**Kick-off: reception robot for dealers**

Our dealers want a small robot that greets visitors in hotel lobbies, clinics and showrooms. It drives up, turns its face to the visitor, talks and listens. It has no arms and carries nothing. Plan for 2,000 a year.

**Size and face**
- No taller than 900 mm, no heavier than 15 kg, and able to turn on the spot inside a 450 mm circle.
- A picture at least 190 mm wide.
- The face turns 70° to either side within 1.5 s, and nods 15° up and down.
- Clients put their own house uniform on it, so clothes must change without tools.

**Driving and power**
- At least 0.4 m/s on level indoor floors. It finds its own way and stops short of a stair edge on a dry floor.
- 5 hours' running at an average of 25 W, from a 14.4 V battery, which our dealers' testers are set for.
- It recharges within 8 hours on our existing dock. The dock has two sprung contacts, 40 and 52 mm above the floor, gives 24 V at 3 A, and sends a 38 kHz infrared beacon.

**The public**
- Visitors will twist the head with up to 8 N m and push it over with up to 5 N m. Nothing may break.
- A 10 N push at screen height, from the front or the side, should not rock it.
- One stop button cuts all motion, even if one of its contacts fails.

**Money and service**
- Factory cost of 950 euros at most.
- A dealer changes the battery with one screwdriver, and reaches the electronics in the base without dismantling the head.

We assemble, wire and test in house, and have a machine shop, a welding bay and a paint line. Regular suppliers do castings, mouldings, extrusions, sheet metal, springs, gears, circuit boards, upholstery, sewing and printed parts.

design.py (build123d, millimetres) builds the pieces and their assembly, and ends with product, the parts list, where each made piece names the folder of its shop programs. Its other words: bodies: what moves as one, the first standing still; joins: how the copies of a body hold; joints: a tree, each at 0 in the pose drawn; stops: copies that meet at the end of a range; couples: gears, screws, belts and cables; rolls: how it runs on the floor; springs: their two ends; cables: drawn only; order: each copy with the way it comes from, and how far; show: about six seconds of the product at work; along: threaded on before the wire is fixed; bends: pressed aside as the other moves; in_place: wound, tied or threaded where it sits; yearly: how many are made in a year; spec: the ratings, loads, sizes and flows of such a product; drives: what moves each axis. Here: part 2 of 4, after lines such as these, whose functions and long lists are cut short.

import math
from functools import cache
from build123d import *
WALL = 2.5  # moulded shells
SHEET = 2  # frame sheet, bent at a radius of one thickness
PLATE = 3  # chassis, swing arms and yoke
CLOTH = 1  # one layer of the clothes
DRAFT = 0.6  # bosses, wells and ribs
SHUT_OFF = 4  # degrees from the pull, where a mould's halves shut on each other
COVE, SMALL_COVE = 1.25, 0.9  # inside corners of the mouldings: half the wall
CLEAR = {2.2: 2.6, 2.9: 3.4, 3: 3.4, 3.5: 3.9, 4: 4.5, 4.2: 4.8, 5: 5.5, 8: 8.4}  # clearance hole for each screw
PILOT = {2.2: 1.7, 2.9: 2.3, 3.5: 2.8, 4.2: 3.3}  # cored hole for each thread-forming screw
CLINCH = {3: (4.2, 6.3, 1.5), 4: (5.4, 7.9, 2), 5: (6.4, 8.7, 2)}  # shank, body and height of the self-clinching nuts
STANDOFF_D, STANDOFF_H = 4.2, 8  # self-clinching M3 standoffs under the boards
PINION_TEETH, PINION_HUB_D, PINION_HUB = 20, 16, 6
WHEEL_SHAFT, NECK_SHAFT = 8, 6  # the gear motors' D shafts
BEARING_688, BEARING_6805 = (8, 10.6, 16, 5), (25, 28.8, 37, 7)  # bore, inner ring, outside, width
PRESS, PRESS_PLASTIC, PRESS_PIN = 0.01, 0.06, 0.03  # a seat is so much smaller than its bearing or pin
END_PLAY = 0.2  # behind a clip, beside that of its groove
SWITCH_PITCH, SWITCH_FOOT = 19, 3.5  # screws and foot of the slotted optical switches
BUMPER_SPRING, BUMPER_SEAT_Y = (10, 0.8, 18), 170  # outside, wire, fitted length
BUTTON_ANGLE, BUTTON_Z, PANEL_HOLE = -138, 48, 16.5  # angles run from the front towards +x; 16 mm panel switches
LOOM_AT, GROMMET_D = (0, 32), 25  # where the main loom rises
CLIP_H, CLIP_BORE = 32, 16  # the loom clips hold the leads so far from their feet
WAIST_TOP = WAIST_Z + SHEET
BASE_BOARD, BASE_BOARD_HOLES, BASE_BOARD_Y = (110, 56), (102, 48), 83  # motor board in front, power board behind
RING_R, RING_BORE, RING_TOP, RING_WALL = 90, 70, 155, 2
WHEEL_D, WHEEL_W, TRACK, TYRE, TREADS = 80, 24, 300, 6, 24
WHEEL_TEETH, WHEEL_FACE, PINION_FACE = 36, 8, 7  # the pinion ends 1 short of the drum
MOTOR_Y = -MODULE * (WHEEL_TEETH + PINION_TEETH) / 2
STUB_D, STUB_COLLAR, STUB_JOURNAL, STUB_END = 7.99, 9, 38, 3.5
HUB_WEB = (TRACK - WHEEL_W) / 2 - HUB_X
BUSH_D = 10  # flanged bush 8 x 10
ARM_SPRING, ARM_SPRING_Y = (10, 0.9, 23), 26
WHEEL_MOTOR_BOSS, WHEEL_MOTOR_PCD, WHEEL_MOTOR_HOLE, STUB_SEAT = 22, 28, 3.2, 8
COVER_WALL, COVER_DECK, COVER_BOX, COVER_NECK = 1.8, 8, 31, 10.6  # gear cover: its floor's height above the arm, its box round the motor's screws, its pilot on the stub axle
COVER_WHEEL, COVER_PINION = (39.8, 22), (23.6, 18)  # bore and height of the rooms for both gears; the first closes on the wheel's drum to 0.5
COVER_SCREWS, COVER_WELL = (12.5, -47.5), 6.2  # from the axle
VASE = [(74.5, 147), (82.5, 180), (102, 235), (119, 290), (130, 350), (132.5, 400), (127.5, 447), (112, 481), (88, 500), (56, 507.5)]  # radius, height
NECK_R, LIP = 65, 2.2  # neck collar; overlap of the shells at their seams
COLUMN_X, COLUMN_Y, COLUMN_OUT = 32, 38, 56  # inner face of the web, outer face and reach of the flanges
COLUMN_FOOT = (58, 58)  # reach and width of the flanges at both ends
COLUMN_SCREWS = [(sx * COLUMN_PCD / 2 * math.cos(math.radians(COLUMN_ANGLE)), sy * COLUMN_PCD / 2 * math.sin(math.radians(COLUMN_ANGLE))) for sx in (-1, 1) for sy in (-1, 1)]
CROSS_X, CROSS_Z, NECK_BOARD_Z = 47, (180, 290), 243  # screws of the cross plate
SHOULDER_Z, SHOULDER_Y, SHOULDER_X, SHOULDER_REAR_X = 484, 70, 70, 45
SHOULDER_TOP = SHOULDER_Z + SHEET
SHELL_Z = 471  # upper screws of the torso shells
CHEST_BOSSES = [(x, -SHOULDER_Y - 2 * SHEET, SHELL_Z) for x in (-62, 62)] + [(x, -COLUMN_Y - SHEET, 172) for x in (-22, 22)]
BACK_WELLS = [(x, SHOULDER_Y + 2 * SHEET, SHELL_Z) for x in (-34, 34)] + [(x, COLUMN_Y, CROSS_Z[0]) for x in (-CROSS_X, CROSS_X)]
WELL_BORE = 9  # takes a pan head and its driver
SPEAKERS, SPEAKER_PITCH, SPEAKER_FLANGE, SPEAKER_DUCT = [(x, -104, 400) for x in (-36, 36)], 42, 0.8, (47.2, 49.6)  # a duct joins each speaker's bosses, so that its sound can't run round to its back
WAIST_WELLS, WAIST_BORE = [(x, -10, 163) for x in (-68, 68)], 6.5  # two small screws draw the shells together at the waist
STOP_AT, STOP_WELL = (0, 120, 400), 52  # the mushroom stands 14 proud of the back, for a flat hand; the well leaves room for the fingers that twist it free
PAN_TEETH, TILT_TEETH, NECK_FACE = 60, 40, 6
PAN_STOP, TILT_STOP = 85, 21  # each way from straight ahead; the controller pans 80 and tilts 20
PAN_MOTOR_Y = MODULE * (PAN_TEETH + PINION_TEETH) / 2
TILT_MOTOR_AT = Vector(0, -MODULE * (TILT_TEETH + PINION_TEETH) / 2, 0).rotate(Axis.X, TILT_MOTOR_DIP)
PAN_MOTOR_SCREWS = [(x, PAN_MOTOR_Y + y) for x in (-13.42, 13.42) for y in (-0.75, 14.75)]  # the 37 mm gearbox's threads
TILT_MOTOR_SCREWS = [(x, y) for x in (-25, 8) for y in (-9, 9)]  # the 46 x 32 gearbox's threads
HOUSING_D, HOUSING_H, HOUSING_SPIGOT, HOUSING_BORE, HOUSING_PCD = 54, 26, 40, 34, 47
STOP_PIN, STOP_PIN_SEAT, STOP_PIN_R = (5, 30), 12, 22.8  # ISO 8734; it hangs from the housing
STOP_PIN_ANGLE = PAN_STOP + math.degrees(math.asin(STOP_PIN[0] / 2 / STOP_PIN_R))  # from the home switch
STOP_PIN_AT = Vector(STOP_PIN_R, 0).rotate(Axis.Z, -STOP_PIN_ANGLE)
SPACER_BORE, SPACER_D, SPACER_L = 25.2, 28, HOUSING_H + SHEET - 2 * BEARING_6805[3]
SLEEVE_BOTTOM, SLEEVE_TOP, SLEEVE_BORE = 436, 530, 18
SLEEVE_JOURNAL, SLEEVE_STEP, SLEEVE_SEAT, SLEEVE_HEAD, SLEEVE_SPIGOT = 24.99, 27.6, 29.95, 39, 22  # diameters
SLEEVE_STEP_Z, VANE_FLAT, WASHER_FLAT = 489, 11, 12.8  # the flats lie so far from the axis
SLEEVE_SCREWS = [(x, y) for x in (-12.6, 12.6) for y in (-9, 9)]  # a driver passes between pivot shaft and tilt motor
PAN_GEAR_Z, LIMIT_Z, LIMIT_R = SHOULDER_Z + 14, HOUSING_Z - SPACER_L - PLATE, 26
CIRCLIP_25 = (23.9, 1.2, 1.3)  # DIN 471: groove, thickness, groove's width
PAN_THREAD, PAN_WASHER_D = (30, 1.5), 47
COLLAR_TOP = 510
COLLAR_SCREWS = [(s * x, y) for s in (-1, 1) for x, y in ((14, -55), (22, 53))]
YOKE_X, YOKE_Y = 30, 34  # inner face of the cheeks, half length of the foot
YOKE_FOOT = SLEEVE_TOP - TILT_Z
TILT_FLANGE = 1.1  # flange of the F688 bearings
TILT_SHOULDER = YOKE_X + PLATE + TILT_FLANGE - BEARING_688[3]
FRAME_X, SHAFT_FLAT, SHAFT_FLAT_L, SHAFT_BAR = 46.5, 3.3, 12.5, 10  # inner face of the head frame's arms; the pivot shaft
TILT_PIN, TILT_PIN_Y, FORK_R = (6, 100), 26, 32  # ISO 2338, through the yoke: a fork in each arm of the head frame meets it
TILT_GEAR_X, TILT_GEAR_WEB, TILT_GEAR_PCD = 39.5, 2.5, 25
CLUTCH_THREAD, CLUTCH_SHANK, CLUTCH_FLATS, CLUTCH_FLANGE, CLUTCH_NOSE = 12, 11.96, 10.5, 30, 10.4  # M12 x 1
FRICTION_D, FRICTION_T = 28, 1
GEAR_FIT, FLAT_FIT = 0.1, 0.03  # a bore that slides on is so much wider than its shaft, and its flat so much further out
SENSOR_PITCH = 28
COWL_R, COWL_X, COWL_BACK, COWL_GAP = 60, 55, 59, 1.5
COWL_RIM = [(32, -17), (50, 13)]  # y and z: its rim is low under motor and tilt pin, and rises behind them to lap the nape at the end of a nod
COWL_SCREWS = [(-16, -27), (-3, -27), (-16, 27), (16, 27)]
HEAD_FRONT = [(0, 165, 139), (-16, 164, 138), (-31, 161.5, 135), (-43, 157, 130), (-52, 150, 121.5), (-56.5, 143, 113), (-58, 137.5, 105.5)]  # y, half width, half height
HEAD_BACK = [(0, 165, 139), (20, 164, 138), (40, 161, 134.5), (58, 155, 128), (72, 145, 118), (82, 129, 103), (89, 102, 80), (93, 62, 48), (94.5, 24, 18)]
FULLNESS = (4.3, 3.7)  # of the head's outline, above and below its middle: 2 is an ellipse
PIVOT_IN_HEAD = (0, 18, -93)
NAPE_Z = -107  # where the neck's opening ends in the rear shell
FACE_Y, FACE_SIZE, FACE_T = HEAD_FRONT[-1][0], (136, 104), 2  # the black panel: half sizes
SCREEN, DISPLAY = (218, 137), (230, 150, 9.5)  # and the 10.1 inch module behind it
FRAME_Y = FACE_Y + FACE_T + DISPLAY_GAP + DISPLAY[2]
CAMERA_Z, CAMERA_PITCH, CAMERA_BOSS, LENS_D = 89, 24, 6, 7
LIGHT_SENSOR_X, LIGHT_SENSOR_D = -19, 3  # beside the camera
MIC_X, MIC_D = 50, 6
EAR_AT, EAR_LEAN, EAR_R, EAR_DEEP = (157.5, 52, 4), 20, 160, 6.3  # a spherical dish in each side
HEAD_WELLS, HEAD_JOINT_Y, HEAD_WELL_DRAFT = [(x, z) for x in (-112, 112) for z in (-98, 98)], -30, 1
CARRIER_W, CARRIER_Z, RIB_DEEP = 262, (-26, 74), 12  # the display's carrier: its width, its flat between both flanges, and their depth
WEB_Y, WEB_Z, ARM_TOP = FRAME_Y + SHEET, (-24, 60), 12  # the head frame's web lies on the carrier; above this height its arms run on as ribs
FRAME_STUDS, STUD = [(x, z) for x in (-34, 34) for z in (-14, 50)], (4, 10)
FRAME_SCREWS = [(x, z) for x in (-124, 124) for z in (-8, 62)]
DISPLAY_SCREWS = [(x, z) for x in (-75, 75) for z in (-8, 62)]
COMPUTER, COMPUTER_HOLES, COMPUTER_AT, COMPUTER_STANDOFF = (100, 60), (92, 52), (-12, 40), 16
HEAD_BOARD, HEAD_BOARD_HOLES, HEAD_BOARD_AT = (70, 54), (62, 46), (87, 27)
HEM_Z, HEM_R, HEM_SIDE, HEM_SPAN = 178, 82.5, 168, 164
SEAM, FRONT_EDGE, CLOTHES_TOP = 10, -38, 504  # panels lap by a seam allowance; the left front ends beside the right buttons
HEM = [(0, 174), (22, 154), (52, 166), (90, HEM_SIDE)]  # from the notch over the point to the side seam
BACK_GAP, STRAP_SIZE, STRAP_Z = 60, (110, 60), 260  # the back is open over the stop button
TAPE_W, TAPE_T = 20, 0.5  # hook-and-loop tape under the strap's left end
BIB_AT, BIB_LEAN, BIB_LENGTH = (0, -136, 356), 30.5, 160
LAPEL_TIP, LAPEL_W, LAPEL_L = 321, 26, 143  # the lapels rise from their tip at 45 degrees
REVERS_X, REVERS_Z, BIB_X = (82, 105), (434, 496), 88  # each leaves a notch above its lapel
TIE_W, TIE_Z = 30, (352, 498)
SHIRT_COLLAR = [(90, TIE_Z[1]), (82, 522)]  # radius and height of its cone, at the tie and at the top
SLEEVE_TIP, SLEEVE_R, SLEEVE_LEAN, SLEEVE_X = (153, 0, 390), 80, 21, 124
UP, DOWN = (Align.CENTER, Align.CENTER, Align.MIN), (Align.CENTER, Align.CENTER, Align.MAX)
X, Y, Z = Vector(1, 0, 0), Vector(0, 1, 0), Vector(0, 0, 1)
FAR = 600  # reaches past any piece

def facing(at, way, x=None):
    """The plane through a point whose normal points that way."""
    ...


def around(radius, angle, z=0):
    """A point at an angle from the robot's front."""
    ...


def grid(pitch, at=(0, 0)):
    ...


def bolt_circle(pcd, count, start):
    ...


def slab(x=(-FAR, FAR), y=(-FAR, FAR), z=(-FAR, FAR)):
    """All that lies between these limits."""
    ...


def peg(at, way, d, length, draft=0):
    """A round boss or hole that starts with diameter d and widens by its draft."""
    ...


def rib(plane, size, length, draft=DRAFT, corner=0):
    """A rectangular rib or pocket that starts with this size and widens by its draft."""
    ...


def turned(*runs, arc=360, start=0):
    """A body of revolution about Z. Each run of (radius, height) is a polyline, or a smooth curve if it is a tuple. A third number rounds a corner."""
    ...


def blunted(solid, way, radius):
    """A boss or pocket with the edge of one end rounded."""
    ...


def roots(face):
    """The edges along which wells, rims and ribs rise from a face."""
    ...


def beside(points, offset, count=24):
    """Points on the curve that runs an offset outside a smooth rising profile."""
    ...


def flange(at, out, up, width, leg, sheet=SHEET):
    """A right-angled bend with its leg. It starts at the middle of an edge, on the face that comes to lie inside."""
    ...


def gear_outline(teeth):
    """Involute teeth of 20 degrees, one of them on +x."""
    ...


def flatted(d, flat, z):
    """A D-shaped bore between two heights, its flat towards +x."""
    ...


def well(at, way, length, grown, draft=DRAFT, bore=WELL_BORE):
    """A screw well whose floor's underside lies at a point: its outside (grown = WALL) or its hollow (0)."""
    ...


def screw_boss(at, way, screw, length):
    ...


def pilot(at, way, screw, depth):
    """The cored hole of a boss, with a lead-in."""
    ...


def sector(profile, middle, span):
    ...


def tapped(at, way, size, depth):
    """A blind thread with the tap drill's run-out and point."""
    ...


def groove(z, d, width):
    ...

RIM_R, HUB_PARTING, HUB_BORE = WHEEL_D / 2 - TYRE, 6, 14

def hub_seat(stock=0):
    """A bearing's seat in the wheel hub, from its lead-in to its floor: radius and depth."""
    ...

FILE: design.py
def make_wheel_hub(stock=0):
    """Gear, drum, ribbed rim and bearing boss in one moulding. Its seats are moulded with stock, and bored."""
    seat, end, web = hub_seat(stock), STUB_JOURNAL, HUB_WEB
    outer = [(r, end - z) for r, z in seat[:-1]] + [(HUB_BORE / 2 + 0.3, end - BEARING_688[3]), (HUB_BORE / 2, HUB_PARTING)]
    section = [(15, 0), (15, WHEEL_FACE), (19.3, WHEEL_FACE), (19.5, web, COVE), (RIM_R, web), (RIM_R - 0.25, web + WHEEL_W), (RIM_R - 2.3, web + WHEEL_W), (RIM_R - 2.6, web + WALL, COVE),
               (17.1, web + WALL, WALL), (17, WHEEL_FACE + WALL, COVE), (14.6, WHEEL_FACE + WALL), (14.5, WALL, COVE), (10.5, WALL, COVE), (10.1, end), *outer, *seat[::-1]]
    with BuildPart() as hub:
        add(turned(section))
        extrude(gear_outline(WHEEL_TEETH) - Face(Wire.make_circle(14.8)), amount=WHEEL_FACE, dir=Z)
        spokes = [rib(Plane((0, 0, end - 5), x_dir=around(1, a), z_dir=-Z), (2 * RIM_R, 1.2), end - 6, 0.5) for a in (0, 60, 120)]
        room = turned([(9.5, 2), (15, 2), (15, WHEEL_FACE + 1), (18, WHEEL_FACE + 1), (18, web + 1), (RIM_R - 1.2, web + 1), (RIM_R - 1.2, end), (9.5, end)])
        add([spoke & room for spoke in spokes])
    return hub.part


def cover_rooms(grown=0):
    """The rooms of the wheel's gear, which is open towards the wheel, and of the pinion, which is open towards the arm."""
    (wheel, top), (pinion, roof) = COVER_WHEEL, COVER_PINION
    return blunted(peg((0, 0, COVER_DECK), Z, wheel, top, DRAFT), -Z, SMALL_COVE), blunted(peg((MOTOR_Y, 0, roof + grown), -Z, pinion + 2 * grown, roof + 1, SHUT_OFF), Z, SMALL_COVE + grown)


def make_gear_cover():
    """It lies on the swing arm, and shuts the greased gears off from the floor. Its origin is the wheel's axle, and x runs to the rear."""
    (wheel, top), (pinion, roof), box = COVER_WHEEL, COVER_PINION, COVER_BOX - 2 * COVER_WALL
    with BuildPart() as cover:
        add([peg((0, 0, COVER_DECK), way, wheel + 2 * COVER_WALL + 0.2, length, -DRAFT) for way, length in ((Z, top - COVER_DECK), (-Z, COVER_WALL))])
        drum = cover.part
        tower = blunted(peg((MOTOR_Y, 0, roof + COVER_WALL), -Z, pinion + 2 * COVER_WALL - 0.2, roof + COVER_WALL - COVER_DECK, SHUT_OFF), Z, SMALL_COVE + COVER_WALL)
        foot = rib(facing((MOTOR_Y, 0, COVER_DECK), -Z), (COVER_BOX, COVER_BOX), COVER_DECK, -DRAFT, corner=4)
        add([tower, foot])
        seams = [edge for edge in new_edges(drum, tower, foot, combined=cover.part) if edge.length > 2 * COVER_WALL]
        fillet(seams + [cover.edges().sort_by_distance((MOTOR_Y - pinion / 2, 0, COVER_DECK))[0]], SMALL_COVE)
        add([well((x, 0, 0), Z, COVER_DECK, WALL, bore=COVER_WELL) for x in COVER_SCREWS])
        add([*cover_rooms(), blunted(rib(facing((MOTOR_Y, 0, COVER_DECK - COVER_WALL), -Z), (box, box), COVER_DECK, corner=4 - COVER_WALL), Z, SMALL_COVE)], mode=Mode.SUBTRACT)
        add([well((x, 0, 0), Z, COVER_DECK - WALL, 0, bore=COVER_WELL) for x in COVER_SCREWS], mode=Mode.SUBTRACT)
        add([peg((x, 0, -1), Z, d, COVER_DECK + 2) for x, d in [(0, COVER_NECK)] + [(x, CLEAR[3]) for x in COVER_SCREWS]], mode=Mode.SUBTRACT)
    return cover.part


def make_tyre():
    with BuildPart() as tyre:
        add(turned([(RIM_R, 0), (WHEEL_D / 2, 0), (WHEEL_D / 2, WHEEL_W - 1.5), (WHEEL_D / 2 - 1.5, WHEEL_W), (RIM_R - 0.25, WHEEL_W)]))
        with BuildSketch():
            with PolarLocations(WHEEL_D / 2, TREADS, 180 / TREADS):
                SlotOverall(3.5, 2.5)
        extrude(amount=WHEEL_W, mode=Mode.SUBTRACT)
    return tyre.part


def pinion(bore, face):
    """A brass pinion, held on the motor shaft's flat by an M3 set screw in its hub."""
    with BuildPart() as part:
        Cylinder(PINION_HUB_D / 2, PINION_HUB, align=UP)
        chamfer(part.edges().group_by(Axis.Z)[0], 0.4)
        extrude(gear_outline(PINION_TEETH).translate(Z * PINION_HUB), amount=face, dir=Z)
        add(turned([(0, 0), (bore / 2 + 0.3, 0), (bore / 2, 0.3), (bore / 2, FAR), (0, FAR)]), mode=Mode.SUBTRACT)
        add(peg((0, 0, PINION_HUB / 2), X, 3, PINION_HUB_D), mode=Mode.SUBTRACT)
    return part.part


def make_wheel_pinion():
    return pinion(WHEEL_SHAFT, PINION_FACE)


def make_neck_pinion():
    return pinion(NECK_SHAFT, NECK_FACE)


# ================================================================ torso
@cache
def vase(offset, seam=90):
    """All that lies inside the torso's skin, or an offset outside it."""
    return Solid.make_loft([Wire.make_circle(r, Plane((0, 0, z), x_dir=around(1, seam + 90), z_dir=Z)) for r, z in beside(VASE, offset)])


def vase_radius(z, offset=0):
    curve = beside(VASE, offset, 120)
    (r0, z0), (r1, z1) = next((a, b) for a, b in zip(curve, curve[1:]) if b[1] >= z)
    return r0 + (r1 - r0) * (z - z0) / (z1 - z0)


def torso_depth(at):
    """From a boss's end to the shell's inside."""
    return math.sqrt(vase_radius(at[2], -WALL) ** 2 - at[0] ** 2) - abs(at[1])


def torso_half(y, seam):
    """The plain shell between two planes, open at waist and neck."""
    return (vase(0, seam) & slab(y=y, z=(RING_TOP, FAR))) - vase(-WALL, seam) - peg((0, 0, SHELL_Z), Z, 2 * NECK_R + 1, 60)


SPEAKER_SCREWS = [(x, y, z) for at, y, level in SPEAKERS for x, z in grid((SPEAKER_PITCH, SPEAKER_PITCH), (at, level))]


def make_chest_shell():
    """The torso's front half, with the speakers' bosses, ducts and grilles. Its lip enters the back shell."""
    reach = vase(-WALL / 2)
    with BuildPart() as shell:
        add(torso_half((-FAR, LIP), 90))
        add(slab(y=(0, 2 * LIP)) - vase(-WALL / 2 - 0.1), mode=Mode.SUBTRACT)
        for at in SPEAKERS:
            inner, outer = (rib(facing(at, -Y), (w, w), 35, draft, (w - SPEAKER_PITCH) / 2) for w, draft in zip(SPEAKER_DUCT, (-DRAFT, DRAFT)))
            add((outer - inner) & reach)
        for spots, screw in ((CHEST_BOSSES, 4.2), (SPEAKER_SCREWS + WAIST_WELLS, 2.9)):
            add([screw_boss(at, -Y, screw, 50) & reach for at in spots])
            add([pilot(at, -Y, screw, torso_depth(at) - 0.3) for at in spots], mode=Mode.SUBTRACT)
        for x, y, z in SPEAKERS:
            with BuildSketch(facing((x, y - 5, z), -Y)):
                for k in range(-2, 3):
                    with Locations((0, 6 * k)):
                        SlotOverall(38 - 4 * abs(k), 2.5)
            extrude(amount=30, mode=Mode.SUBTRACT)
    return shell.part


def back_wells(grown):
    """The screws' wells and the stop button's."""
    stop = blunted(peg(Vector(STOP_AT) - Y * grown, Y, STOP_WELL + 2 * grown, 40, 5), -Y, COVE + grown)
    return [well(at, Y, 70, grown) for at in BACK_WELLS] + [well(at, Y, 70, grown, bore=WAIST_BORE) for at in WAIST_WELLS] + [stop]


def make_back_shell():
    """The torso's rear half, with six screw wells and the recess of the stop button."""
    reach = vase(-WALL / 2, -90)
    with BuildPart() as shell:
        add(torso_half((0, FAR), -90))
        add(slab(y=(-2 * LIP, LIP + 0.3)) & vase(-WALL / 2 + 0.1, -90), mode=Mode.SUBTRACT)
        add([outside & reach for outside in back_wells(WALL)])
        inside = max(shell.faces(), key=lambda face: len(face.inner_wires()))
        fillet([edge for edge in roots(inside) if edge.center().Z > CROSS_Z[0] - WELL_BORE], COVE)  # the waist wells graze the wall, where a fillet would leave a lump
        add(back_wells(0), mode=Mode.SUBTRACT)
        add([peg(Vector(at) - Y, Y, CLEAR[2.9], 5) for at in WAIST_WELLS], mode=Mode.SUBTRACT)
        add([peg(Vector(at) - Y, Y, CLEAR[4], 5) for at in BACK_WELLS] + [peg(Vector(STOP_AT) + Y, -Y, PANEL_HOLE, 5)], mode=Mode.SUBTRACT)
    return shell.part


HOME_Z = LIMIT_Z + PLATE / 2


def make_column():
    """One side of the column: a shallow tray that stands on edge."""
    height, inner, leg = SHOULDER_Z - WAIST_TOP, COLUMN_X + SHEET, COLUMN_OUT - COLUMN_X - 2 * SHEET
    with BuildPart() as column:
        with BuildSketch(Plane.YZ.offset(COLUMN_X)):
            with Locations((0, height / 2)):
                Rectangle(2 * COLUMN_Y - 4 * SHEET, height - 4 * SHEET)
            with Locations((0, height / 2 - 40)), GridLocations(0, 70, 1, 3):
                SlotOverall(50, 26, rotation=90, mode=Mode.SUBTRACT)  # they lighten the web
            with Locations(*[(0, HOME_Z - WAIST_TOP + s * SWITCH_PITCH / 2) for s in (-1, 1)]):
                Circle(CLEAR[3] / 2, mode=Mode.SUBTRACT)
        extrude(amount=SHEET)
        add([flange((inner, s * (COLUMN_Y - 2 * SHEET), height / 2), s * Y, X, height - 20, leg) for s in (-1, 1)])
        add([flange((inner, 0, height / 2 + s * (height / 2 - 2 * SHEET)), s * Z, X, COLUMN_FOOT[1], COLUMN_FOOT[0] - inner - SHEET) for s in (-1, 1)])
        add([peg((x, y, height / 2), way, d, FAR) for x, y in COLUMN_SCREWS if x > 0 for way, d in ((Z, CLINCH[5][0]), (-Z, CLEAR[5]))], mode=Mode.SUBTRACT)
        add([peg((CROSS_X, -FAR / 2, z - WAIST_TOP), Y, CLINCH[4][0], FAR) for z in CROSS_Z], mode=Mode.SUBTRACT)
    return column.part


def make_cross_plate():
    """It braces the column's front, and carries the neck board and the foot of the chest shell. Its y is the height."""
    holes = {CLEAR[4]: [(x, z) for x in (-CROSS_X, CROSS_X) for z in CROSS_Z], CLEAR[4.2]: [(x, z) for x, y, z in CHEST_BOSSES[2:]], STANDOFF_D: grid(BASE_BOARD_HOLES, (0, NECK_BOARD_Z))}
    with BuildPart() as plate:
        with BuildSketch():
            with Locations((0, sum(CROSS_Z) / 2 - 3)):
                RectangleRounded(2 * COLUMN_OUT + 2, CROSS_Z[1] - CROSS_Z[0] + 26, 4)
            for d, spots in holes.items():
                with Locations(*spots):
                    Circle(d / 2, mode=Mode.SUBTRACT)
        extrude(amount=SHEET)
    return plate.part


def make_shoulder_plate():
    """It closes the column, and carries the neck and the top of both shells."""
    leg = SHOULDER_Z - SHELL_Z + 7
    holes = {HOUSING_SPIGOT + 0.2: [(0, 0)], 12.4: [(0, PAN_MOTOR_Y)], CLEAR[5]: COLUMN_SCREWS, CLEAR[3]: bolt_circle(HOUSING_PCD, 4, 45) + PAN_MOTOR_SCREWS + COLLAR_SCREWS}
    with BuildPart() as plate:
        with BuildSketch():
            side = [(SHOULDER_X, -SHOULDER_Y), (SHOULDER_X, 40), (SHOULDER_REAR_X, SHOULDER_Y)]
            Polygon(*side, *[(-x, y) for x, y in side[::-1]], align=None)
            for d, spots in holes.items():
                with Locations(*spots):
                    Circle(d / 2, mode=Mode.SUBTRACT)
        extrude(amount=SHEET)
        add([flange((0, -SHOULDER_Y, 0), -Y, -Z, 2 * SHOULDER_X, leg), flange((0, SHOULDER_Y, 0), Y, -Z, 2 * SHOULDER_REAR_X, leg)])
        add([peg((x, y - 1, z - SHOULDER_Z), Y, CLEAR[4.2], 4) for x, y, z in CHEST_BOSSES[:2]], mode=Mode.SUBTRACT)
        add([peg((x, y + 1, z - SHOULDER_Z), -Y, CLINCH[4][0], 4) for x, y, z in BACK_WELLS[:2]], mode=Mode.SUBTRACT)
    return plate.part


# ================================================================ neck
HOUSING_TOP, HOUSING_THREAD = HOUSING_H + SHEET, 8
HOUSING_OUTSIDE = [(HOUSING_D / 2 - 0.5, 0), (HOUSING_D / 2, 0.5), (HOUSING_D / 2, HOUSING_H - 0.5), (HOUSING_D / 2 - 0.5, HOUSING_H), (HOUSING_SPIGOT / 2, HOUSING_H), (HOUSING_SPIGOT / 2, HOUSING_TOP - 0.3), (HOUSING_SPIGOT / 2 - 0.3, HOUSING_TOP)]
SEAT_R = (BEARING_6805[2] - PRESS) / 2
HOUSING_SEAT = [(SEAT_R + 0.4, 0), (SEAT_R, 0.4), (SEAT_R, BEARING_6805[3]), (HOUSING_BORE / 2, BEARING_6805[3])]


def make_bearing_housing():
    """Two seats for 6805 bearings with a shoulder between them, and the seat of the stop pin."""
    with BuildPart() as housing:
        add(turned(HOUSING_OUTSIDE + [(r, HOUSING_TOP - z) for r, z in HOUSING_SEAT] + HOUSING_SEAT[::-1]))
        add([tapped((x, y, HOUSING_H), -Z, 3, HOUSING_THREAD) for x, y in bolt_circle(HOUSING_PCD, 4, 45)], mode=Mode.SUBTRACT)
        pin, deep = (STOP_PIN[0] - PRESS_PIN) / 2, STOP_PIN_SEAT
        add(Pos(STOP_PIN_AT) * turned([(0, 0), (pin + 0.3, 0), (pin, 0.3), (pin, deep), (0, deep + 0.6 * pin)]), mode=Mode.SUBTRACT)
    return housing.part


def make_bearing_spacer():
    """One stands between the inner rings of the pan bearings, the other between them and the limit plate."""
    with BuildPart() as spacer:
        Cylinder(SPACER_D / 2, SPACER_L, align=UP)
        Cylinder(SPACER_BORE / 2, SPACER_L, align=UP, mode=Mode.SUBTRACT)
    return spacer.part


SLEEVE_END, SLEEVE_THREAD, SLEEVE_SHOULDER = SLEEVE_TOP + PLATE - 0.5, 10, PAN_GEAR_Z + NECK_FACE + FRICTION_T
SLEEVE_SHANK = [(SLEEVE_JOURNAL / 2 - 0.6, SLEEVE_BOTTOM), (SLEEVE_JOURNAL / 2, SLEEVE_BOTTOM + 0.6), (SLEEVE_JOURNAL / 2, SHOULDER_TOP), (SLEEVE_STEP / 2, SHOULDER_TOP), (SLEEVE_STEP / 2, SLEEVE_STEP_Z),
                (SLEEVE_SEAT / 2, SLEEVE_STEP_Z + 1.2), (SLEEVE_SEAT / 2, SLEEVE_SHOULDER), (SLEEVE_HEAD / 2 - 0.5, SLEEVE_SHOULDER), (SLEEVE_HEAD / 2, SLEEVE_SHOULDER + 0.5)]
SLEEVE_CROWN = [(SLEEVE_HEAD / 2, SLEEVE_TOP - 0.5), (SLEEVE_HEAD / 2 - 0.5, SLEEVE_TOP), (SLEEVE_SPIGOT / 2, SLEEVE_TOP), (SLEEVE_SPIGOT / 2, SLEEVE_END - 0.4), (SLEEVE_SPIGOT / 2 - 0.4, SLEEVE_END)]
SLEEVE_GROOVE = (LIMIT_Z - END_PLAY - CIRCLIP_25[2], CIRCLIP_25[0], CIRCLIP_25[2])
SLEEVE_FLATS = [(VANE_FLAT, SLEEVE_BOTTOM - 1, LIMIT_Z + PLATE + 1), (WASHER_FLAT, SHOULDER_TOP - 1, SLEEVE_SHOULDER)]  # from the axis, bottom, top; the first lies on both sides
SLEEVE_MOUTH = [(SLEEVE_BORE / 2 + 0.8, 0), (SLEEVE_BORE / 2, 0.8)]  # radius and depth: the leads meet no sharp edge


def make_neck_sleeve():
    """The hollow pan shaft; its flats key the clutch's washers and the limit plate, and its thread takes the clutch's nut."""
    with BuildPart() as sleeve:
        add(turned(SLEEVE_SHANK + SLEEVE_CROWN + [(r, SLEEVE_END - z) for r, z in SLEEVE_MOUTH] + [(r, SLEEVE_BOTTOM + z) for r, z in SLEEVE_MOUTH[::-1]]))
        add([groove(*SLEEVE_GROOVE)] + [slab(x=(x, FAR), z=(low, high)) for x, low, high in SLEEVE_FLATS], mode=Mode.SUBTRACT)
        add(slab(x=(-VANE_FLAT, -FAR), z=SLEEVE_FLATS[0][1:]), mode=Mode.SUBTRACT)
        add([tapped((x, y, SLEEVE_TOP), -Z, 4, SLEEVE_THREAD) for x, y in SLEEVE_SCREWS], mode=Mode.SUBTRACT)
    return sleeve.part


PAN_GEAR_MOUTH = [(SLEEVE_SEAT / 2 + GEAR_FIT / 2 + 0.3, 0), (SLEEVE_SEAT / 2 + GEAR_FIT / 2, 0.3)]  # radius and depth


def make_pan_gear():
    """It is the clutch's plate: a hand that twists the head turns the sleeve in it, and spares the gearbox."""
    with BuildPart() as gear:
        extrude(gear_outline(PAN_TEETH), amount=NECK_FACE, dir=Z)
        add(turned([(0, 0), *PAN_GEAR_MOUTH, *[(r, NECK_FACE - z) for r, z in PAN_GEAR_MOUTH[::-1]], (0, NECK_FACE)]), mode=Mode.SUBTRACT)
    return gear.part


def make_pan_washer():
    with BuildPart() as washer:
        with BuildSketch():
            Circle(PAN_WASHER_D / 2)
            add(Circle(PAN_THREAD[0] / 2 + 0.1, mode=Mode.PRIVATE) & Pos(WASHER_FLAT + 0.1 - FAR / 2, 0) * Rectangle(FAR, FAR, mode=Mode.PRIVATE), mode=Mode.SUBTRACT)
        extrude(amount=FRICTION_T)
    return washer.part


def make_limit_plate():
    """One edge of its vane marks straight ahead; each edge meets the stop pin at an end of the pan."""
    span, hub = 360 - 2 * STOP_PIN_ANGLE, STOP_PIN_R - STOP_PIN[0] - 0.8
    with BuildPart() as plate:
        with BuildSketch():
            Circle(LIMIT_R)
            Polygon((0, 0), *[Vector(FAR, 0).rotate(Axis.Z, angle) for angle in (0, 90, span)], align=None, mode=Mode.INTERSECT)
            Circle(hub)
            add(Circle(SPACER_BORE / 2, mode=Mode.PRIVATE) & Rectangle(2 * VANE_FLAT + 0.2, FAR, mode=Mode.PRIVATE), mode=Mode.SUBTRACT)
        extrude(amount=PLATE)
    return plate.part


def collar_body(inset, low):
    r, top, edge = NECK_R - inset, COLLAR_TOP - inset, 5 - inset
    return turned([(0, low), (r, low)], ((r - 0.5, top - edge), (r - 0.5 - 0.3 * edge, top - 0.3 * edge), (r - 0.5 - edge, top)), [(0, top)])


def make_neck_collar():
    """The black neck, which also guards the pan gears."""
    height = COLLAR_TOP - WALL - SHOULDER_TOP
    with BuildPart() as collar:
        add(collar_body(0, SHOULDER_TOP))
        add([collar_body(WALL, SHOULDER_TOP - 1), peg((0, 0, 0), Z, SLEEVE_HEAD + 2, FAR)], mode=Mode.SUBTRACT)
        add([screw_boss((x, y, SHOULDER_TOP), Z, 2.9, height + 1) for x, y in COLLAR_SCREWS])
        add([pilot((x, y, SHOULDER_TOP), Z, 2.9, height) for x, y in COLLAR_SCREWS], mode=Mode.SUBTRACT)
    return collar.part


def above_cowl(drop=0):
    """All that lies above the cowl's rim, or above a drop under it."""
    (front, low), (rear, high) = COWL_RIM
    corners = [(-FAR, low), (front, low), (rear, high), (FAR, high), (FAR, FAR), (-FAR, FAR)]
    return Solid.extrude(Face(Wire.make_polygon([(-FAR / 2, y, z - drop) for y, z in corners])), X * FAR)


def cowl_body(inset):
    """A barrel about the tilt axis. Its sides lean out for draft, and so does its back, which runs on straight up."""
    r, lean = COWL_R - inset, math.tan(math.radians(DRAFT))
    knee = Vector(COWL_BACK - inset, -math.sqrt(r ** 2 - (COWL_BACK - inset) ** 2))
    with BuildPart() as barrel:
        with BuildSketch(Plane.YZ) as profile:
            with BuildLine():
                ThreePointArc((-r, 0), (0, -r), knee)
                Polyline(knee, knee + (COWL_R * lean, COWL_R), (-r, knee.Y + COWL_R), (-r, 0))
            make_face()
            fillet(profile.vertices().sort_by_distance(knee)[0], 20 - inset)
        extrude(amount=FAR / 2, both=True)
        add(rib(Plane.XY.offset(-COWL_R - 1), (2 * (COWL_X - inset - 1.2), FAR), 2 * COWL_R + 2), mode=Mode.INTERSECT)
        fillet([e for e in barrel.edges() if abs(e.center().X) > 1 and e.center().Z < COWL_R / 2], 4 - inset)
    return barrel.part


def make_neck_cowl():
    """It closes the opening under the head at every tilt. Its origin lies on the tilt axis."""
    with BuildPart() as cowl:
        add(cowl_body(0))
        add([cowl_body(WALL), above_cowl(), peg((0, 0, 0), -Z, SLEEVE_HEAD + 0.6, FAR, 0)], mode=Mode.SUBTRACT)
        add([screw_boss((x, y, YOKE_FOOT), -Z, 2.9, 20) & cowl_body(WALL / 2) for x, y in COWL_SCREWS])
        add([pilot((x, y, YOKE_FOOT), -Z, 2.9, 8.5) for x, y in COWL_SCREWS], mode=Mode.SUBTRACT)
    return cowl.part

def make_yoke():
    """The lower neck bracket; its tall cheek carries the tilt motor, and both carry the pin that ends the tilt. Its origin lies on the tilt axis."""
    knee = YOKE_FOOT + 2 * PLATE
    rear = [(-YOKE_Y, knee), (YOKE_Y, knee), (YOKE_Y, 6), (10, 15)]
    tall = rear + [(-13, 25), (-45, 25), (-45, -24), (-YOKE_Y, knee + 4)]
    short = rear + [(-10, 15), (-21, 5), (-YOKE_Y, knee + 8)]
    with BuildPart() as yoke:
        with BuildSketch(Plane.XY.offset(YOKE_FOOT)):
            Rectangle(2 * (YOKE_X - PLATE), 2 * YOKE_Y)
            for d, spots in ((SLEEVE_SPIGOT + 0.2, [(0, 0)]), (CLEAR[4], SLEEVE_SCREWS), (CLEAR[2.9], COWL_SCREWS)):
                with Locations(*spots):
                    Circle(d / 2, mode=Mode.SUBTRACT)
        extrude(amount=PLATE)
        add([flange((s * (YOKE_X - PLATE), 0, YOKE_FOOT + PLATE), s * X, Z, 2 * YOKE_Y, 0, PLATE) for s in (-1, 1)])
        with BuildSketch(Plane.YZ.offset(YOKE_X)):
            Polygon(*tall, align=None)
            with Locations((TILT_MOTOR_AT.Y, TILT_MOTOR_AT.Z)):
                Circle(5.2, mode=Mode.SUBTRACT)
                with Locations(*[(y, -x) for x, y in TILT_MOTOR_SCREWS]):
                    Circle(CLEAR[3] / 2, mode=Mode.SUBTRACT)
        with BuildSketch(Plane.YZ.offset(-YOKE_X - PLATE)):
            Polygon(*short, align=None)
            with GridLocations(SENSOR_PITCH, 0, 2, 1):
                Circle(1.5, mode=Mode.SUBTRACT)  # tapped
        extrude(amount=PLATE)
        add([peg((-FAR / 2, y, 0), X, d, FAR) for y, d in ((0, BEARING_688[2] - PRESS), (TILT_PIN_Y, TILT_PIN[0] - PRESS_PIN))], mode=Mode.SUBTRACT)  # reamed in line
    return yoke.part


SHAFT_END, SHAFT_THREAD = [(SHAFT_BAR / 2, TILT_SHOULDER), (STUB_D / 2, TILT_SHOULDER), (STUB_D / 2, FRAME_X - 0.4), (STUB_D / 2 - 0.4, FRAME_X)], 9


def make_pivot_shaft():
    with BuildPart() as shaft:
        add(turned([(0, -FRAME_X), *[(r, -z) for r, z in SHAFT_END[::-1]], *SHAFT_END, (0, FRAME_X)]))
        for s in (-1, 1):
            add([slab(x=(SHAFT_FLAT, FAR), z=(s * (FRAME_X - SHAFT_FLAT_L), s * FAR)), tapped((0, 0, s * FRAME_X), -s * Z, 4, SHAFT_THREAD)], mode=Mode.SUBTRACT)
    return shaft.part


TILT_GEAR_SCREWS = bolt_circle(TILT_GEAR_PCD, 3, 0)
CLUTCH_BORE = (STUB_D + GEAR_FIT, SHAFT_FLAT + FLAT_FIT)
CLUTCH_FOOT, CLUTCH_SEAT, CLUTCH_TOP = YOKE_X + PLATE + TILT_FLANGE - TILT_GEAR_X, TILT_GEAR_WEB + FRICTION_T, FRAME_X - TILT_GEAR_X  # from the gear's inner face
CLUTCH_HUB = [(CLUTCH_NOSE / 2, CLUTCH_FOOT), (CLUTCH_NOSE / 2, CLUTCH_FOOT + 0.2), (CLUTCH_SHANK / 2, CLUTCH_FOOT + 1), (CLUTCH_SHANK / 2, CLUTCH_SEAT), (CLUTCH_FLANGE / 2, CLUTCH_SEAT), (CLUTCH_FLANGE / 2, CLUTCH_TOP)]
TILT_GEAR_RECESS = [(CLUTCH_FLANGE / 2 + 0.5, NECK_FACE), (CLUTCH_FLANGE / 2 + 0.5, TILT_GEAR_WEB), (CLUTCH_THREAD / 2 + 0.3, TILT_GEAR_WEB), (CLUTCH_THREAD / 2, TILT_GEAR_WEB - 0.3)]


def make_clutch_hub():
    """It is screwed to the head frame's arm, and reaches from there to the bearing. Two flats key the friction washers."""
    with BuildPart() as hub:
        add(turned([(0, CLUTCH_FOOT), *CLUTCH_HUB, (0, CLUTCH_TOP)]))
        add([slab(x=(s * CLUTCH_FLATS / 2, s * FAR), z=(CLUTCH_FOOT, CLUTCH_SEAT)) for s in (-1, 1)], mode=Mode.SUBTRACT)
        add([peg((x, y, 0), Z, 3, 10) for x, y in TILT_GEAR_SCREWS], mode=Mode.SUBTRACT)  # tapped
        add(flatted(*CLUTCH_BORE, (-9, 9)), mode=Mode.SUBTRACT)
    return hub.part


def make_friction_washer():
    with BuildPart() as washer:
        with BuildSketch():
            Circle(FRICTION_D / 2)
            add(Circle(CLUTCH_THREAD / 2 + 0.15, mode=Mode.PRIVATE) & Rectangle(CLUTCH_FLATS + 0.2, FAR, mode=Mode.PRIVATE), mode=Mode.SUBTRACT)
        extrude(amount=FRICTION_T)
    return washer.part


def make_tilt_gear():
    """Its web is the clutch's plate: a hand on the head turns the hub in it, and spares the worm."""
    with BuildPart() as gear:
        extrude(gear_outline(TILT_TEETH), amount=NECK_FACE, dir=Z)
        add(turned([(0, NECK_FACE), *TILT_GEAR_RECESS, (CLUTCH_THREAD / 2, 0), (0, 0)]), mode=Mode.SUBTRACT)
    return gear.part


# ================================================================ head
def rounded_outline(y, half_width, half_height, round_off=0):
    """The head's outline at one depth; round_off (0 to 1) eases it towards an ellipse."""
    points = []
    for k in range(40):
        angle = 2 * math.pi * (k + 10) / 40
        c, s = math.cos(angle), math.sin(angle)
        n = FULLNESS[s < 0] + (2.4 - FULLNESS[s < 0]) * round_off
        r = (abs(c) ** n + abs(s) ** n) ** (-1 / n)
        points.append(Vector(half_width * r * c, y, half_height * r * s))
    return Wire([Edge.make_spline(points, periodic=True, parameters=list(range(41)))])


def head_rows(rows, inset, count):
    """Evenly spaced sections of the skin, moved in by an inset."""
    curve, way, out = Edge.make_spline([Vector(a, y, b) for y, a, b in rows]), math.copysign(1, rows[-1][0]), []
    for k in range(count):
        p, t = curve.position_at(k / (count - 1)), curve.tangent_at(k / (count - 1))
        inward, deep, _ = Vector(abs(t.Y), -(t.X + t.Z) / 2).normalized()
        out.append((p.Y - way * inset * deep * (k > 0), p.X - inset * inward, p.Z - inset * inward, max(0, 1 - p.X / 135)))
    return out


@cache
def head_body(side, inset):
    """All that lies inside the front (-1) or rear (1) skin, or an inset inside it."""
    rows = head_rows(HEAD_BACK, inset, 16) if side > 0 else head_rows(HEAD_FRONT, inset, 10)
    return Solid.make_loft([rounded_outline(*row) for row in rows])


def head_prism(half, y, taper=0):
    """The head's outline drawn straight between two depths."""
    return Solid.make_loft([rounded_outline(y[0], *half), rounded_outline(y[1], half[0] - taper, half[1] - taper)], ruled=True)


def seam_size(inset):
    return HEAD_FRONT[0][1] - inset, HEAD_FRONT[0][2] - inset


def neck_opening(side, grown=0):
    """The room that the cowl needs; it narrows away from the seam, for draft."""
    (_, y, z), radius = PIVOT_IN_HEAD, COWL_R + COWL_GAP + grown
    barrel = peg((-FAR / 2, y, z), X, 2 * radius, FAR)
    if side > 0:
        barrel += [slab(y=(-FAR, y), z=(z - radius, z)), slab(z=(z - radius, NAPE_Z + grown))]
    return barrel & rib(facing((0, side * 100, 0), -side * Y), (2 * (COWL_X + grown) + COWL_GAP, FAR), 110, DRAFT)


FACE_FLOOR = FACE_Y + FACE_T + WALL


def make_head_rim():
    """The front of the head: the recess for the face panel, and bosses for frame, camera and rear shell."""
    reach, camera = head_body(-1, WALL / 2), [(s * CAMERA_PITCH / 2, FACE_FLOOR + CAMERA_BOSS, CAMERA_Z) for s in (-1, 1)]
    with BuildPart() as rim:
        add(head_body(-1, 0))
        add(head_body(-1, WALL) & slab(y=(FACE_FLOOR, FAR)), mode=Mode.SUBTRACT)
        add(head_prism(seam_size(WALL / 2 + 0.1), (-1.5, LIP), 0.05) - head_prism(seam_size(WALL - 0.1), (-2, LIP + 1), -0.06))  # lip
        add(head_prism([v + 0.3 for v in FACE_SIZE], (FACE_Y - 1, FACE_Y + FACE_T), 0.1), mode=Mode.SUBTRACT)
        add([screw_boss((x, HEAD_JOINT_Y, z), -Y, 3.5, 30) & reach & slab(y=(FACE_FLOOR - 1, 0)) for x, z in HEAD_WELLS])
        add([screw_boss((x, FRAME_Y, z), -Y, 2.9, FRAME_Y - FACE_FLOOR + 1) for x, z in FRAME_SCREWS])
        add([screw_boss(at, -Y, 2.2, CAMERA_BOSS + 1) for at in camera])
        add([peg((s * MIC_X, FACE_FLOOR + 3, CAMERA_Z), -Y, MIC_D + 3, 4, 1) for s in (-1, 1)])
        add([pilot((x, HEAD_JOINT_Y, z), -Y, 3.5, 23.5) for x, z in HEAD_WELLS] + [pilot((x, FRAME_Y, z), -Y, 2.9, 8.3) for x, z in FRAME_SCREWS], mode=Mode.SUBTRACT)
        add([pilot(at, -Y, 2.2, 6.3) for at in camera] + [peg((s * MIC_X, FACE_FLOOR, CAMERA_Z), Y, MIC_D + 0.1, 5) for s in (-1, 1)], mode=Mode.SUBTRACT)
        with BuildSketch(facing((0, FACE_FLOOR + 1, 0), -Y)):
            RectangleRounded(DISPLAY[0] + 1, DISPLAY[1] + 1, 2)
            with Locations((0, CAMERA_Z)):
                Circle(LENS_D / 2 + 0.3)
                with GridLocations(2 * MIC_X, 0, 2, 1):
                    Circle(1.2)
                with Locations((LIGHT_SENSOR_X, 0)):
                    Circle(LIGHT_SENSOR_D / 2 + 0.05)
        extrude(amount=6, mode=Mode.SUBTRACT)
        add(neck_opening(-1), mode=Mode.SUBTRACT)
    return rim.part


def ears(grown):
    """The balls that hollow the two ears."""
    out = Vector(math.cos(math.radians(EAR_LEAN)), math.sin(math.radians(EAR_LEAN)), 0)
    centre = Vector(EAR_AT) + out * (EAR_R - EAR_DEEP)
    return [Plane((s * centre.X, centre.Y, centre.Z), x_dir=s * X, z_dir=Z) * Solid.make_sphere(EAR_R + grown) for s in (-1, 1)]


def make_head_shell():
    """The back of the head, with its two ears and four screw wells."""
    wells = [(x, HEAD_JOINT_Y, z) for x, z in HEAD_WELLS]
    with BuildPart() as shell:
        add(head_body(1, 0).cut(*ears(0)))
        add([head_body(1, WALL).cut(*ears(WALL)), head_prism(seam_size(WALL / 2 - 0.1), (-1, LIP + 0.3), 0.06)], mode=Mode.SUBTRACT)
        add([well(at, Y, 120, WALL, HEAD_WELL_DRAFT) - (slab(y=(20, FAR)) - head_body(1, WALL / 2)) for at in wells])
        fillet([edge for face in shell.faces() for edge in roots(face) if abs(edge.center().Z) > HEAD_WELLS[-1][1] - 2 * WELL_BORE and edge.center().Y > 2 * LIP], COVE / 2)  # the wells' roots; more would sink the gloss face
        add([blunted(well(at, Y, 130, 0, HEAD_WELL_DRAFT), -Y, SMALL_COVE) for at in wells] + [peg(Vector(at) - Y, Y, CLEAR[3.5], 5) for at in wells], mode=Mode.SUBTRACT)
        add(neck_opening(1), mode=Mode.SUBTRACT)
    return shell.part


def make_face_panel():
    """Black acrylic round the picture, with holes for camera, light sensor and microphones."""
    with BuildPart() as panel:
        with BuildSketch():
            add(Face(rounded_outline(0, *FACE_SIZE)).rotate(Axis.X, -90))
            RectangleRounded(*SCREEN, 1.5, mode=Mode.SUBTRACT)
            with Locations((0, CAMERA_Z)):
                Circle(LENS_D / 2 + 0.2, mode=Mode.SUBTRACT)
                with GridLocations(2 * MIC_X, 0, 2, 1):
                    Circle(1, mode=Mode.SUBTRACT)
                with Locations((LIGHT_SENSOR_X, 0)):
                    Circle(LIGHT_SENSOR_D / 2 + 0.3, mode=Mode.SUBTRACT)
        extrude(amount=FACE_T, dir=Z)
    return panel.part


COMPUTER_SCREWS, HEAD_BOARD_SCREWS = grid(COMPUTER_HOLES, COMPUTER_AT), grid(HEAD_BOARD_HOLES, HEAD_BOARD_AT)


def make_display_carrier():
    """A shallow channel across the head. It carries display, computer, head board and rim."""
    (low, high), holes = CARRIER_Z, {CLEAR[2.9]: FRAME_SCREWS + DISPLAY_SCREWS, STANDOFF_D: COMPUTER_SCREWS + HEAD_BOARD_SCREWS, STUD[0]: FRAME_STUDS}
    with BuildPart() as carrier:
        with BuildSketch(Plane.XZ.offset(-WEB_Y)):
            with Locations((0, (low + high) / 2)):
                Rectangle(CARRIER_W, high - low)
            with Locations((-92, 27)):
                RectangleRounded(24, 44, 5, mode=Mode.SUBTRACT)  # the display's plug
            for d, spots in holes.items():
                with Locations(*spots):
                    Circle(d / 2, mode=Mode.SUBTRACT)
        extrude(amount=SHEET)
        add([flange((0, WEB_Y, z), way, Y, CARRIER_W, RIB_DEEP - 2 * SHEET) for z, way in ((low, -Z), (high, Z))])
    return carrier.part


def make_head_frame():
    """An upright channel behind the display's carrier. Its sides run the whole height of the web, reach back to the pivot shaft, and end in forks round the yoke's pin."""
    _, y, z = PIVOT_IN_HEAD
    inner, (low, high), half, back = WEB_Y + SHEET, WEB_Z, FRAME_X - SHEET, WEB_Y + RIB_DEEP
    flank = TILT_STOP + math.degrees(math.asin(TILT_PIN[0] / 2 / TILT_PIN_Y))
    prong = lambda s: [Vector(y, z) + Vector(r, 0).rotate(Axis.Z, s * (flank + more)) for r, more in ((FORK_R, 12), (FORK_R, 0), (TILT_PIN_Y - 4, 0))]
    arm = [(inner + SHEET, low), (back, low), (y - 14, z - 19), *prong(-1), *prong(1)[::-1], (y + 6, z + 24), (back, ARM_TOP), (back, high), (inner + SHEET, high)]
    with BuildPart() as frame:
        with BuildSketch(Plane.XZ.offset(-inner)):
            with Locations((0, (low + high) / 2)):
                Rectangle(2 * half, high - low)
            for d, spots in ((CLEAR[4], FRAME_STUDS), (STANDOFF_D + 1, [(x, level) for x, level in COMPUTER_SCREWS if abs(x) < half and level < high])):
                with Locations(*spots):
                    Circle(d / 2, mode=Mode.SUBTRACT)
        extrude(amount=SHEET)
        for s in (-1, 1):
            add(flange((s * half, inner, (low + high) / 2), s * X, Y, high - low, 0))
            with BuildSketch(Plane.YZ.offset(s * (FRAME_X + SHEET / 2))):
                Polygon(*arm, align=None)
                with Locations((y, z)):
                    Circle(CLEAR[4] / 2, mode=Mode.SUBTRACT)
                    if s > 0:
                        with Locations(*[(-b, a) for a, b in TILT_GEAR_SCREWS]):
                            Circle(CLEAR[3] / 2, mode=Mode.SUBTRACT)
            extrude(amount=SHEET / 2, both=True)
    return frame.part


# ================================================================ clothes
FRONT, BACK = Plane.XZ, Plane((0, 0, 0), x_dir=-X, z_dir=Y)
LEFT, RIGHT = Plane.YZ, Plane((0, 0, 0), x_dir=-Y, z_dir=-X)
BIB = Plane(BIB_AT, x_dir=X, z_dir=(0, -math.cos(math.radians(BIB_LEAN)), math.sin(math.radians(BIB_LEAN))))
LAPELS = Plane((0, 0, LAPEL_TIP), x_dir=X + Z, z_dir=-Y)
TAPE = ((-STRAP_SIZE[0] / 2 + 2, -STRAP_SIZE[0] / 2 + 2 + TAPE_W), (STRAP_Z + 5, STRAP_Z + STRAP_SIZE[1] - 5), (0, FAR))
# Each panel lies on the torso: its plane, its layer, and its limits along that plane's x, y and z.
PANELS = {
    "front": (FRONT, 1, (FRONT_EDGE, FAR), (HEM_Z, CLOTHES_TOP), (0, FAR)),
    "right front": (FRONT, 0, (-FAR, FRONT_EDGE + SEAM), (HEM_Z, CLOTHES_TOP), (0, FAR)),
    "left back": (LEFT, 0, (-SEAM, FAR), (HEM_SIDE, CLOTHES_TOP), (BACK_GAP / 2, FAR)),
    "right back": (RIGHT, 1, (-FAR, SEAM), (HEM_SIDE, CLOTHES_TOP), (BACK_GAP / 2, FAR)),
    "hook tape": (BACK, 1, *TAPE),
    "loop tape": (BACK, 1.5, *TAPE),
    "strap": (BACK, 2, (-STRAP_SIZE[0] / 2, STRAP_SIZE[0] / 2), (STRAP_Z, STRAP_Z + STRAP_SIZE[1]), (0, FAR)),
    "shirt front": (BIB, 2, (-BIB_X, BIB_X), (-20, BIB_LENGTH), (0, FAR)),
    "tie": (FRONT, 3, (-TIE_W / 2, TIE_W / 2), TIE_Z, (0, FAR)),
    "left revers": (FRONT, 3, REVERS_X, REVERS_Z, (30, FAR)),
    "right revers": (FRONT, 3, (-REVERS_X[1], -REVERS_X[0]), REVERS_Z, (30, FAR)),
    "left lapel": (LAPELS, 4, (0, LAPEL_L), (0, LAPEL_W), (30, FAR)),
    "right lapel": (LAPELS, 4, (0, LAPEL_W), (LAPEL_W, LAPEL_L), (30, FAR)),
}


def under_panel(name, more=0):
    """The torso with the layers that lie under a panel, seen from that panel's plane."""
    plane, layer = PANELS[name][:2]
    seam = round(math.degrees(math.atan2(-plane.z_dir.Y, -plane.z_dir.X)))  # on the far side
    return plane.to_local_coords(vase(layer * CLOTH + more, seam))


def panel(name, thickness=CLOTH):
    """A panel of cloth, stretched to the torso's shape; its origin is that of its plane."""
    with BuildPart() as cloth:
        add(slab(*PANELS[name][2:]))
        add(under_panel(name, thickness), mode=Mode.INTERSECT)
        add(under_panel(name), mode=Mode.SUBTRACT)
    return cloth.part


def make_waistcoat_front():
    return panel("front")


def make_waistcoat_right_front():
    return panel("right front")


def make_waistcoat_left_back():
    return panel("left back")


def make_waistcoat_right_back():
    return panel("right back")


def make_back_strap():
    return panel("strap")


def make_shirt_front():
    return panel("shirt front")


def make_tie():
    return panel("tie")


def make_left_revers():
    return panel("left revers")


def make_right_revers():
    return panel("right revers")


def make_left_lapel():
    return panel("left lapel")


def make_right_lapel():
    return panel("right lapel")


def make_waistcoat_hem():
    """The waistcoat's two points. The allowances of its seam are turned in."""
    with BuildPart() as hem:
        with BuildSketch(Plane.XZ):
            Polygon(*HEM, (HEM[-1][0], HEM_Z), (-HEM[-1][0], HEM_Z), *[(-x, z) for x, z in HEM[:0:-1]], align=None)
        extrude(amount=FAR)
        add(sector([(HEM_R, 0), (HEM_R + CLOTH, 0), (HEM_R + CLOTH, FAR), (HEM_R, FAR)], 0, HEM_SPAN), mode=Mode.INTERSECT)
    return hem.part


def collar_form(offset):
    """A cone that stands on the shirt's shoulders."""
    (r0, z0), (r1, z1) = SHIRT_COLLAR
    lean = (r0 - r1) / (z1 - z0)
    out = offset * math.hypot(1, lean)
    cone = turned([(0, z0 - 5), (r0 + 5 * lean + out, z0 - 5), (r1 - 5 * lean + out, z1 + 5), (0, z1 + 5)], start=180)
    return cone + vase(3 * CLOTH + offset, 180)


def make_shirt_collar():
    """One half of the stand-up collar. Its seam allowance lies on the shirt."""
    with BuildPart() as collar:
        add(collar_form(CLOTH) & slab(x=(3, FAR), z=[z for r, z in SHIRT_COLLAR]))
        add(collar_form(0), mode=Mode.SUBTRACT)
    return collar.part


def sleeve_barrel(offset):
    along = Vector(-math.sin(math.radians(SLEEVE_LEAN)), 0, math.cos(math.radians(SLEEVE_LEAN)))
    centre = Vector(SLEEVE_TIP) - Y.cross(along) * SLEEVE_R
    return Solid.make_cylinder(SLEEVE_R - CLOTH + offset, 200, Plane(centre - along * 60, x_dir=-Y.cross(along), z_dir=along))


def make_shirt_sleeve():
    """A cap sleeve that flares from the shoulder."""
    with BuildPart() as sleeve:
        add(sleeve_barrel(CLOTH) & slab(x=(SLEEVE_X, FAR), z=(SLEEVE_TIP[2], FAR)))
        add(sleeve_barrel(0), mode=Mode.SUBTRACT)
    return sleeve.part


# ================================================================ bought parts
PAN_HEADS = {2.2: (4.2, 1.8), 2.9: (5.5, 2.4), 3: (5.6, 2.4), 3.5: (6.6, 2.9), 4: (8, 3.1), 4.2: (8, 3.5), 5: (9.5, 3.7)}


@cache
def make_screw(d, length):
    """A cross-recessed pan head: ISO 7045 in the metric sizes, thread-forming in the others."""
    (head, high), point = PAN_HEADS[d], (0.1 * d, 0.8 * d) if d in PILOT else (0.38 * d, 0.12 * d)
    with BuildPart() as screw:
        add(turned([(0, -length), (point[0], -length), (d / 2, point[1] - length), (d / 2, 0), (head / 2, 0), (head / 2, 0.55 * high), (0.32 * head, high), (0, high)]))
        with Locations((0, 0, high)):
            for turn in (0, 90):
                Box(0.55 * head, 0.14 * head, high, rotation=(0, 0, turn), mode=Mode.SUBTRACT)
    return screw.part


def make_socket_screw(d, length, head=0):
    """With a hexagon socket: ISO 4762 with a head of this diameter, ISO 4026 without."""
    high = d if head else 0
    with BuildPart() as screw:
        Cylinder(d / 2, length, align=DOWN)
        chamfer(screw.edges().group_by(Axis.Z)[0], 0.12 * d)
        if head:
            Cylinder(head / 2, high, align=UP)
        with BuildSketch(Plane.XY.offset(high)):
            RegularPolygon(0.375 * d if head else 0.25 * d, 6, major_radius=False)
        extrude(amount=-0.55 * d, mode=Mode.SUBTRACT)
    return screw.part


@cache
def make_ring(bore, outside, height):
    """Washers, shims, standoffs and bearing rings, and the room that a coil spring takes."""
    with BuildPart() as ring:
        Cylinder(outside / 2, height, align=UP)
        Cylinder(bore / 2, height, align=UP, mode=Mode.SUBTRACT)
    return ring.part


def make_spring(outside, wire, length):
    return make_ring(outside - 2 * wire, outside, length)


def make_arm_spring():
    return make_spring(*ARM_SPRING)


def make_bumper_spring():
    return make_spring(*BUMPER_SPRING)


def ball_track(bearing, play=0):
    """The room that a deep-groove bearing's balls sweep."""
    bore, _, outside, wide = bearing
    return Pos(0, 0, wide / 2) * Torus((bore + outside) / 4, (outside - bore) / 8 + play, mode=Mode.PRIVATE)


def make_inner_ring(bearing):
    with BuildPart() as ring:
        add(make_ring(bearing[0], bearing[1], bearing[3]))
        add(ball_track(bearing, 0.1), mode=Mode.SUBTRACT)
    return ring.part


def make_outer_ring(bearing, flanged=False):
    with BuildPart() as ring:
        add([make_ring(bearing[1] + 0.4, bearing[2], bearing[3]), ball_track(bearing)])
        if flanged:
            add(make_ring(bearing[1] + 0.4, bearing[2] + 2, TILT_FLANGE))
    return ring.part


def make_hexagon(flats, height, bore, depth=None):
    """A nut, or a standoff that is tapped to a depth from both ends."""
    with BuildPart() as nut:
        with BuildSketch():
            RegularPolygon(flats / 2, 6, major_radius=False)
        extrude(amount=height)
        with Locations((0, 0, 0), (0, 0, height)):
            Cylinder(bore / 2, 2 * (depth or height), mode=Mode.SUBTRACT)
    return nut.part


def make_lock_nut(size):
    """ISO 10511, with its nylon insert."""
    flats, hexagon, height, collar = {3: (5.5, 2.4, 4, 5.2), 4: (7, 2.9, 5, 6.6), 8: (13, 6.8, 9.2, 12.2)}[size]
    with BuildPart() as nut:
        add([make_hexagon(flats, hexagon, size), turned([(size / 2, hexagon), (collar / 2, hexagon), (0.425 * collar, height), (size / 2, height)])])
    return nut.part


def make_pin(d, length):
    with BuildPart() as pin:
        Cylinder(d / 2, length, align=UP)
        chamfer(pin.edges().filter_by(GeomType.CIRCLE), d / 10)
    return pin.part


def make_loom_clip(height=CLIP_H, bore=CLIP_BORE, foot=20):
    """A twist-lock ring on a stem and a self-adhesive foot. The leads run along x."""
    with BuildPart() as clip:
        Box(foot, foot, 1.5, align=UP)
        add([peg((0, 0, 0), Z, 4.5, height), peg((-2.5, 0, height), X, bore + 3, 5)])
        add(peg((-3, 0, height), X, bore, 6), mode=Mode.SUBTRACT)
    return clip.part


def make_loom_socket(width, length, height):
    """A wire-to-wire socket in its holder. The loom enters from -y, and the plug from +y."""
    with BuildPart() as socket:
        Box(width + 2, length, 1.5, align=UP)
        Box(width, length, height, align=UP)
        add(slab((1.5 - width / 2, width / 2 - 1.5), (length / 2 - 8, length / 2), (2.5, height - 1.5)), mode=Mode.SUBTRACT)
    return socket.part


def make_clinch_nut(size):
    shank, body, height = CLINCH[size]
    with BuildPart() as nut:
        add(turned([(size / 2, -0.9), (shank / 2, -0.9), (shank / 2, 0), (body / 2, 0), (body / 2, height), (size / 2, height)]))
    return nut.part


def make_stud():
    """Its flush head is pressed into the sheet."""
    with BuildPart() as stud:
        Cylinder(STUD[0] / 2, STUD[1], align=UP)
        chamfer(stud.edges().group_by(Axis.Z)[-1], 0.5)
    return stud.part


def make_bush():
    with BuildPart() as bush:
        add(turned([(4.03, -4.5), (BUSH_D / 2 - 0.4, -4.5), (BUSH_D / 2, -3.7), (BUSH_D / 2, 0), (7.5, 0), (7.5, 1), (4.03, 1)]))
    return bush.part


def make_clip(groove_d, thick, outside, gap):
    """An E-clip or circlip, open towards +x."""
    with BuildPart() as clip:
        add(make_ring(groove_d, outside, thick))
        Box(outside, gap, thick, align=(Align.MIN, Align.CENTER, Align.MIN), mode=Mode.SUBTRACT)
    return clip.part


def make_grommet(sheet):
    r = GROMMET_D / 2
    with BuildPart() as grommet:
        add(turned([(9.5, -2), (r - 0.5, -2), (r + 1.2, 0), (r, 0), (r, sheet), (r + 2, sheet), (r + 1, sheet + 2), (9.5, sheet + 2)]))
    return grommet.part


def make_motor_shaft(d, flat, length, flat_length, inside):
    with BuildPart() as shaft:
        add(peg((0, 0, -inside), Z, d, length + inside))
        chamfer(shaft.edges().group_by(Axis.Z)[-1], 0.4)
        add(slab(x=(flat - d / 2, d), z=(length - flat_length, length)), mode=Mode.SUBTRACT)
    return shaft.part


def make_wheel_motor():
    """Planetary gearbox, motor and Hall encoder, whose six-way socket opens towards the front of the robot."""
    with BuildPart() as motor:
        add(turned([(0, -104), (16, -104), (16, -90), (17, -90), (17.9, -89), (17.9, -33), (18, -33), (18, -0.4), (17.6, 0), (WHEEL_MOTOR_BOSS / 2, 0), (WHEEL_MOTOR_BOSS / 2, 2.5), (4.1, 2.5), (4.1, -7), (0, -7)]))
        add(slab((-21, -13), (-7.5, 7.5), (-103, -98)))
        add([peg((x, y, 0), -Z, 3, 7) for x, y in bolt_circle(WHEEL_MOTOR_PCD, 4, 45)], mode=Mode.SUBTRACT)
    return motor.part


def make_pan_motor():
    """Spur gearbox, motor and encoder; the shaft stands 7 off their middle."""
    with BuildPart() as motor:
        add(turned([(0, -70.3), (7, -70.3), (7, -61.4), (16.2, -61.4), (16.2, -57.3), (17.25, -56), (17.25, -26.5), (18.5, -26.5), (18.5, 0), (0, 0)]).translate(Y * 7))
        add([peg((0, 0, 0), Z, 12, 6), slab((-7.5, 7.5), (15, 21), (-66.8, -61.4))])
        add([peg((0, 0, -6), Z, 6.06, 13)] + [peg((x, y - PAN_MOTOR_Y, 0), -Z, 3, 3.6) for x, y in PAN_MOTOR_SCREWS], mode=Mode.SUBTRACT)
    return motor.part


def make_tilt_motor():
    """Self-locking worm gearbox and its motor."""
    with BuildPart() as motor:
        add(slab((-31.5, 14.5), (-16, 16), (-25, 0)))
        fillet(motor.edges().filter_by(Axis.Z), 3)
        add([peg((0, 0, 0), Z, 10, 0.8), peg((-31.5, 0, -12.5), -X, 24.4, 31), peg((-62.5, 0, -12.5), -X, 9.8, 2.4)])
        add([slab((-70.5, -62.5), (y - 0.25, y + 0.25), (-13.9, -11.1)) for y in (-8, 8)])  # tags
        add([peg((0, 0, -20), Z, 6.1, 21)] + [peg((x, y, 0), -Z, 3, 5) for x, y in TILT_MOTOR_SCREWS], mode=Mode.SUBTRACT)
    return motor.part
